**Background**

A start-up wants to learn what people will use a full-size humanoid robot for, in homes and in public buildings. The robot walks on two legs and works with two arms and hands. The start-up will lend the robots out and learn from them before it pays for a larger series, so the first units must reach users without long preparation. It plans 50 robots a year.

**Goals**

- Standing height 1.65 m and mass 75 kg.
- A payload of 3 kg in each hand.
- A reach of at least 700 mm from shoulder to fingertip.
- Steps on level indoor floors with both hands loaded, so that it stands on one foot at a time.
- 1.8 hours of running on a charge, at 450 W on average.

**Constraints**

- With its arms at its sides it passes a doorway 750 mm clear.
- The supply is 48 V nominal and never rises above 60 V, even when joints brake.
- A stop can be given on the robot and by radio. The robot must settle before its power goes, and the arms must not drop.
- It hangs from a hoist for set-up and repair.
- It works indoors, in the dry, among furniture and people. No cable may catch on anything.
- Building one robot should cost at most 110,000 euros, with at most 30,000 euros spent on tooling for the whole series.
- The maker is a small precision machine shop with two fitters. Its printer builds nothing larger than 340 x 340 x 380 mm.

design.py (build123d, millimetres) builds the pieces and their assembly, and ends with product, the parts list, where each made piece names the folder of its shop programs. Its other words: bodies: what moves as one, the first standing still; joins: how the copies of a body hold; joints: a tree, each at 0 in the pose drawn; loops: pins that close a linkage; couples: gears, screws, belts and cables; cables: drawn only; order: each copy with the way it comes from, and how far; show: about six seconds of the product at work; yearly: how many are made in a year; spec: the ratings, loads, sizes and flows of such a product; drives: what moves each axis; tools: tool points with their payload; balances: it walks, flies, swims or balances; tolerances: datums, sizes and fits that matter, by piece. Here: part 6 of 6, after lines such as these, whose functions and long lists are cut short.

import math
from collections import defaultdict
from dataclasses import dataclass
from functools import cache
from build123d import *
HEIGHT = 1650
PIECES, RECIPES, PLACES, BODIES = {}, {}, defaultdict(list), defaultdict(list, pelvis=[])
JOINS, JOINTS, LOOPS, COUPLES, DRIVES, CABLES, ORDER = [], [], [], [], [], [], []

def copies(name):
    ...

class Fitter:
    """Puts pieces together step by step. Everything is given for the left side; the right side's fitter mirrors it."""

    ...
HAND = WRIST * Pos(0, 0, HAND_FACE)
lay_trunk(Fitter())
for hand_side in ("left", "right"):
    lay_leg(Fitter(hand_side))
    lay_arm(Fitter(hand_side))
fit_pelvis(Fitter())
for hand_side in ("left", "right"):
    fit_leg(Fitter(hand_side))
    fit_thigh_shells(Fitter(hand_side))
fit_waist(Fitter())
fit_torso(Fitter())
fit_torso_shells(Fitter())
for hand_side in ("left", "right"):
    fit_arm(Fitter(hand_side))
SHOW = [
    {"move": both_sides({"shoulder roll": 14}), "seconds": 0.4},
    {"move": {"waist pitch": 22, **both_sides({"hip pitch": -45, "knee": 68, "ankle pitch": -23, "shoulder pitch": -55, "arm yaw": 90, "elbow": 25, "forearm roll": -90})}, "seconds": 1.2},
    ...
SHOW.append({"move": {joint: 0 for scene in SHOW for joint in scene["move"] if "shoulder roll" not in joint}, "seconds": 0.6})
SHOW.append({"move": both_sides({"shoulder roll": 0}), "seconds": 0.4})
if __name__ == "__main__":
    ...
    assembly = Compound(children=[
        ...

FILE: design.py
        *copies("Ball bearing 12x21x5 outer ring"),  # Ball bearing 12x21x5 outer ring
        *copies("Rotor encoder ring 23x29"),  # Rotor encoder ring 23x29
        *copies("Output encoder ring 12x21"),  # Output encoder ring 12x21
        *copies("Drive cover D"),  # Drive cover D
        *copies("Ring driver D"),  # Ring driver D
        *copies("Cap screw M4x18"),  # Cap screw M4x18
        *copies("Torso shelf"),  # Torso shelf
        *copies("Stop relay"),  # Stop relay
        *copies("Brake chopper"),  # Brake chopper
        *copies("Torso back"),  # Torso back
        *copies("Button screw M4x12"),  # Button screw M4x12
        *copies("Motion computer"),  # Motion computer
        *copies("Cap screw M3x6"),  # Cap screw M3x6
        *copies("Vision computer"),  # Vision computer
        *copies("Board spacer"),  # Board spacer
        *copies("Power board"),  # Power board
        *copies("Cap screw M3x14"),  # Cap screw M3x14
        *copies("Contactor"),  # Contactor
        *copies("Speaker"),  # Speaker
        *copies("Radio stop receiver"),  # Radio stop receiver
        *copies("Back shell left"),  # Back shell left
        *copies("Back shell right"),  # Back shell right
        *copies("Fan"),  # Fan
        *copies("Tapping screw 2.9x16"),  # Tapping screw 2.9x16
        *copies("Stop button"),  # Stop button
        *copies("Stop button nut"),  # Stop button nut
        *copies("Power button"),  # Power button
        *copies("Panel nut"),  # Panel nut
        *copies("Start button"),  # Start button
        *copies("Charge socket"),  # Charge socket
        *copies("Lifting post"),  # Lifting post
        *copies("Cap screw M8x25"),  # Cap screw M8x25
        *copies("Back hatch"),  # Back hatch
        *copies("Chest shell left"),  # Chest shell left
        *copies("Chest shell right"),  # Chest shell right
        *copies("Battery"),  # Battery
        *copies("Chest panel"),  # Chest panel
        *copies("Magnet 6x3"),  # Magnet 6x3
        *copies("Head base"),  # Head base
        *copies("Camera mast"),  # Camera mast
        *copies("Camera"),  # Camera
        *copies("Camera optics"),  # Camera optics
        *copies("Cap screw M4x8"),  # Cap screw M4x8
        *copies("Hood"),  # Hood
        *copies("Magnet 6x2"),  # Magnet 6x2
        *copies("Dome ring"),  # Dome ring
        *copies("Dome"),  # Dome
        *copies("Shoulder yoke left"),  # Shoulder yoke left
        *copies("Cap screw M4x12"),  # Cap screw M4x12
        *copies("Yoke cap"),  # Yoke cap
        *copies("Shoulder link"),  # Shoulder link
        *copies("Drive nose E"),  # Drive nose E
        *copies("Crossed roller bearing 25x41x8 inner ring"),  # Crossed roller bearing 25x41x8 inner ring
        *copies("Crossed roller bearing 25x41x8 outer ring"),  # Crossed roller bearing 25x41x8 outer ring
        *copies("Output seal 30"),  # Output seal 30
        *copies("Output flange E"),  # Output flange E
        *copies("Cable tube E"),  # Cable tube E
        *copies("Rotor shaft E"),  # Rotor shaft E
        *copies("Rotor E"),  # Rotor E
        *copies("Drive housing E"),  # Drive housing E
        *copies("Ball bearing 15x24x5 inner ring"),  # Ball bearing 15x24x5 inner ring
        *copies("Ball bearing 15x24x5 outer ring"),  # Ball bearing 15x24x5 outer ring
        *copies("Brake magnet E"),  # Brake magnet E
        *copies("Brake disc E"),  # Brake disc E
        *copies("Stator E"),  # Stator E
        *copies("Wave generator E"),  # Wave generator E
        *copies("Flexspline E"),  # Flexspline E
        *copies("Circular spline E"),  # Circular spline E
        *copies("Cap screw M2.5x16"),  # Cap screw M2.5x16
        *copies("Dowel pin 2.5x12"),  # Dowel pin 2.5x12
        *copies("Dowel pin 3x8"),  # Dowel pin 3x8
        *copies("Grommet 10x5"),  # Grommet 10x5
        *copies("Ball bearing 10x19x5 inner ring"),  # Ball bearing 10x19x5 inner ring
        *copies("Ball bearing 10x19x5 outer ring"),  # Ball bearing 10x19x5 outer ring
        *copies("Rotor encoder ring 21x27"),  # Rotor encoder ring 21x27
        *copies("Output encoder ring 10x19"),  # Output encoder ring 10x19
        *copies("Drive cover E"),  # Drive cover E
        *copies("Ring driver E"),  # Ring driver E
        *copies("Cap screw M3x30"),  # Cap screw M3x30
        *copies("Arm plug and socket"),  # Arm plug and socket
        *copies("Countersunk screw M4x16"),  # Countersunk screw M4x16
        *copies("Ball bearing 10x15x4 inner ring"),  # Ball bearing 10x15x4 inner ring
        *copies("Ball bearing 10x15x4 outer ring"),  # Ball bearing 10x15x4 outer ring
        *copies("Upper arm shell rear left"),  # Upper arm shell rear left
        *copies("Upper arm shell front left"),  # Upper arm shell front left
        *copies("Elbow link left"),  # Elbow link left
        *copies("Countersunk screw M3x14"),  # Countersunk screw M3x14
        *copies("Lower arm shell rear left"),  # Lower arm shell rear left
        *copies("Lower arm shell front left"),  # Lower arm shell front left
        *copies("Shoulder pivot"),  # Shoulder pivot
        *copies("Button screw M2.5x6"),  # Button screw M2.5x6
        *copies("Button screw M4x10"),  # Button screw M4x10
        *copies("Elbow fork left"),  # Elbow fork left
        *copies("Drive nose F"),  # Drive nose F
        *copies("Crossed roller bearing 20x31x5 inner ring"),  # Crossed roller bearing 20x31x5 inner ring
        *copies("Crossed roller bearing 20x31x5 outer ring"),  # Crossed roller bearing 20x31x5 outer ring
        *copies("Output seal 23"),  # Output seal 23
        *copies("Output flange F"),  # Output flange F
        *copies("Cable tube F"),  # Cable tube F
        *copies("Rotor shaft F"),  # Rotor shaft F
        *copies("Rotor F"),  # Rotor F
        *copies("Drive housing F"),  # Drive housing F
        *copies("Stator F"),  # Stator F
        *copies("Wave generator F"),  # Wave generator F
        *copies("Flexspline F"),  # Flexspline F
        *copies("Circular spline F"),  # Circular spline F
        *copies("Cap screw M2x16"),  # Cap screw M2x16
        *copies("Cap screw M2x12"),  # Cap screw M2x12
        *copies("Dowel pin 2.5x8"),  # Dowel pin 2.5x8
        *copies("Grommet 7x4.5"),  # Grommet 7x4.5
        *copies("Ball bearing 7x11x3 inner ring"),  # Ball bearing 7x11x3 inner ring
        *copies("Ball bearing 7x11x3 outer ring"),  # Ball bearing 7x11x3 outer ring
        *copies("Rotor encoder ring 13x19"),  # Rotor encoder ring 13x19
        *copies("Output encoder ring 7x11"),  # Output encoder ring 7x11
        *copies("Drive cover F"),  # Drive cover F
        *copies("Ring driver F"),  # Ring driver F
        *copies("Cap screw M2x8"),  # Cap screw M2x8
        *copies("Forearm"),  # Forearm
        *copies("Thrust ring"),  # Thrust ring
        *copies("Cap screw M2.5x8"),  # Cap screw M2.5x8
        *copies("Wrist drive cap"),  # Wrist drive cap
        *copies("Wrist crank"),  # Wrist crank
        *copies("Wrist fork"),  # Wrist fork
        *copies("Flanged bush 4x4"),  # Flanged bush 4x4
        *copies("Wrist cross"),  # Wrist cross
        *copies("Dowel pin 4x24"),  # Dowel pin 4x24
        *copies("Palm left"),  # Palm left
        *copies("Finger"),  # Finger
        *copies("Thumb base"),  # Thumb base
        *copies("Thumb"),  # Thumb
        *copies("Hand flange"),  # Hand flange
        *copies("Cap screw M3x12"),  # Cap screw M3x12
        *copies("Flanged bush 3x4"),  # Flanged bush 3x4
        *copies("Wrist rocker"),  # Wrist rocker
        *copies("Flanged bush 8x12"),  # Flanged bush 8x12
        *copies("Rocker pin"),  # Rocker pin
        *copies("Wrist link"),  # Wrist link
        *copies("Rod end M4"),  # Rod end M4
        *copies("Rod end ball M4"),  # Rod end ball M4
        *copies("Button screw M4x16"),  # Button screw M4x16
        *copies("Wrist rod long"),  # Wrist rod long
        *copies("Button screw M4x14"),  # Button screw M4x14
        *copies("Wrist rod short"),  # Wrist rod short
        *copies("Elbow pivot"),  # Elbow pivot
        *copies("Shoulder yoke right"),  # Shoulder yoke right
        *copies("Upper arm shell rear right"),  # Upper arm shell rear right
        *copies("Upper arm shell front right"),  # Upper arm shell front right
        *copies("Elbow link right"),  # Elbow link right
        *copies("Lower arm shell rear right"),  # Lower arm shell rear right
        *copies("Lower arm shell front right"),  # Lower arm shell front right
        *copies("Elbow fork right"),  # Elbow fork right
        *copies("Palm right"),  # Palm right
    ])

product = {
    "name": "Full-size bipedal humanoid robot",
    "yearly": 50,  # a pilot series
    "pieces": PIECES,
    "bodies": BODIES,
    "joins": JOINS,
    "joints": JOINTS,
    "loops": LOOPS,
    "couples": COUPLES,
    "drives": DRIVES,

    "tools": [{"on": f"Palm {side}-1", "at": Fitter(side).point(HAND.position + Vector(-20, 0, -100)), "payload_kg": 3} for side in ("left", "right")],
    # Supply rails. Cores are fine-stranded copper in FEP, for 200 C. Each drive gets 48 V, 0 V and a CAN pair: laced single cores in legs and waist, one cable in the arms.
    # 48 V drives: battery (13S, 19 Ah, 100 A fuse) > contactor > studs of the torso board > studs of the pelvis board, all in 10 mm2 with M5 lugs. The brake chopper is on the torso board's studs.
    #   Torso board, a side: waist drive 20 A (1.5 mm2; 8 A at its rating); shoulder pitch 10 A (0.75 mm2; 5 A); rest of the arm 10 A (0.75 mm2; 7 A at rated torques and half speed).
    #     The rest of the arm is one chain: shoulder roll, arm yaw, elbow, forearm roll, two wrist drives, hand.
    #   Pelvis board, a side: hip pitch and hip roll 30 A each (2.5 mm2; 26 A); hip yaw 20 A (1.5 mm2; 8 A); knee and ankle 40 A (4 mm2; knee 31 A), with a 20 A fuse in the thigh
    #     for the two ankle drives (1.5 mm2; 12 A). Waist yaw 20 A (1.5 mm2; 11 A). Peaks of twice a fuse's rating last under a second, and the controller keeps the sum under 100 A.
    #   Hip and knee motors take 25 A rms a phase at rated torque and 71 at the peak. Motor, encoders, thermistor and any brake are wired to the driver under the cover.
    #   Every drive has a flying lead with a keyed, latching plug, which goes into a board or into a socket of the chain. Lugs and bare crimp contacts pass the hollow shafts.
    # Stop: the stop button and the radio stop lie in series in both channels of the stop relay, with a contact of the motion computer. The relay tells that computer at once, which lets the
    #   robot down into a crouch with the torso on its front stop, and drops the contactor 2 s later. Shoulders, arm yaw and elbows then brake. Only the start button closes the contactor again.
    # 48 V logic, 3 A: the battery's second output (5 A fuse) > both computers, stop relay and radio stop, which stay on after a stop. The power button switches both outputs of the pack.
    #   The charge socket (54.6 V, 5 A) goes to the pack's charge port.
    # CAN FD, 5 Mbit/s: six buses from the motion computer, each ended there and in its last plug: each leg (6 drives, 1 kHz), each arm (8 nodes, 500 Hz), the two waist drives,
    #   and waist yaw with the inertial unit and the service socket.
    # 12 V, 1 A: the converter on the pelvis board > the inertial unit and the service socket; that on the torso board > its lamp and two spare outlets.
    # 12 V, 0.15 A: each computer's fan output > its fan, which so runs on after a stop.
    # 5 V, 1.5 A: USB of the vision computer > camera; speaker.
    "cables": CABLES,
    "order": ORDER,
    "show": SHOW,
    "tolerances": {"together": [["Output flange C", "Yaw plate"], ["Shin frame", "Knee cheek"]]},  # their pin holes are reamed through both
    "balances": True,
    "spec": {"size": [None, None, HEIGHT], "grams": 75000, "volts": 48, "watts": 450, "run_hours": 1.8},
}
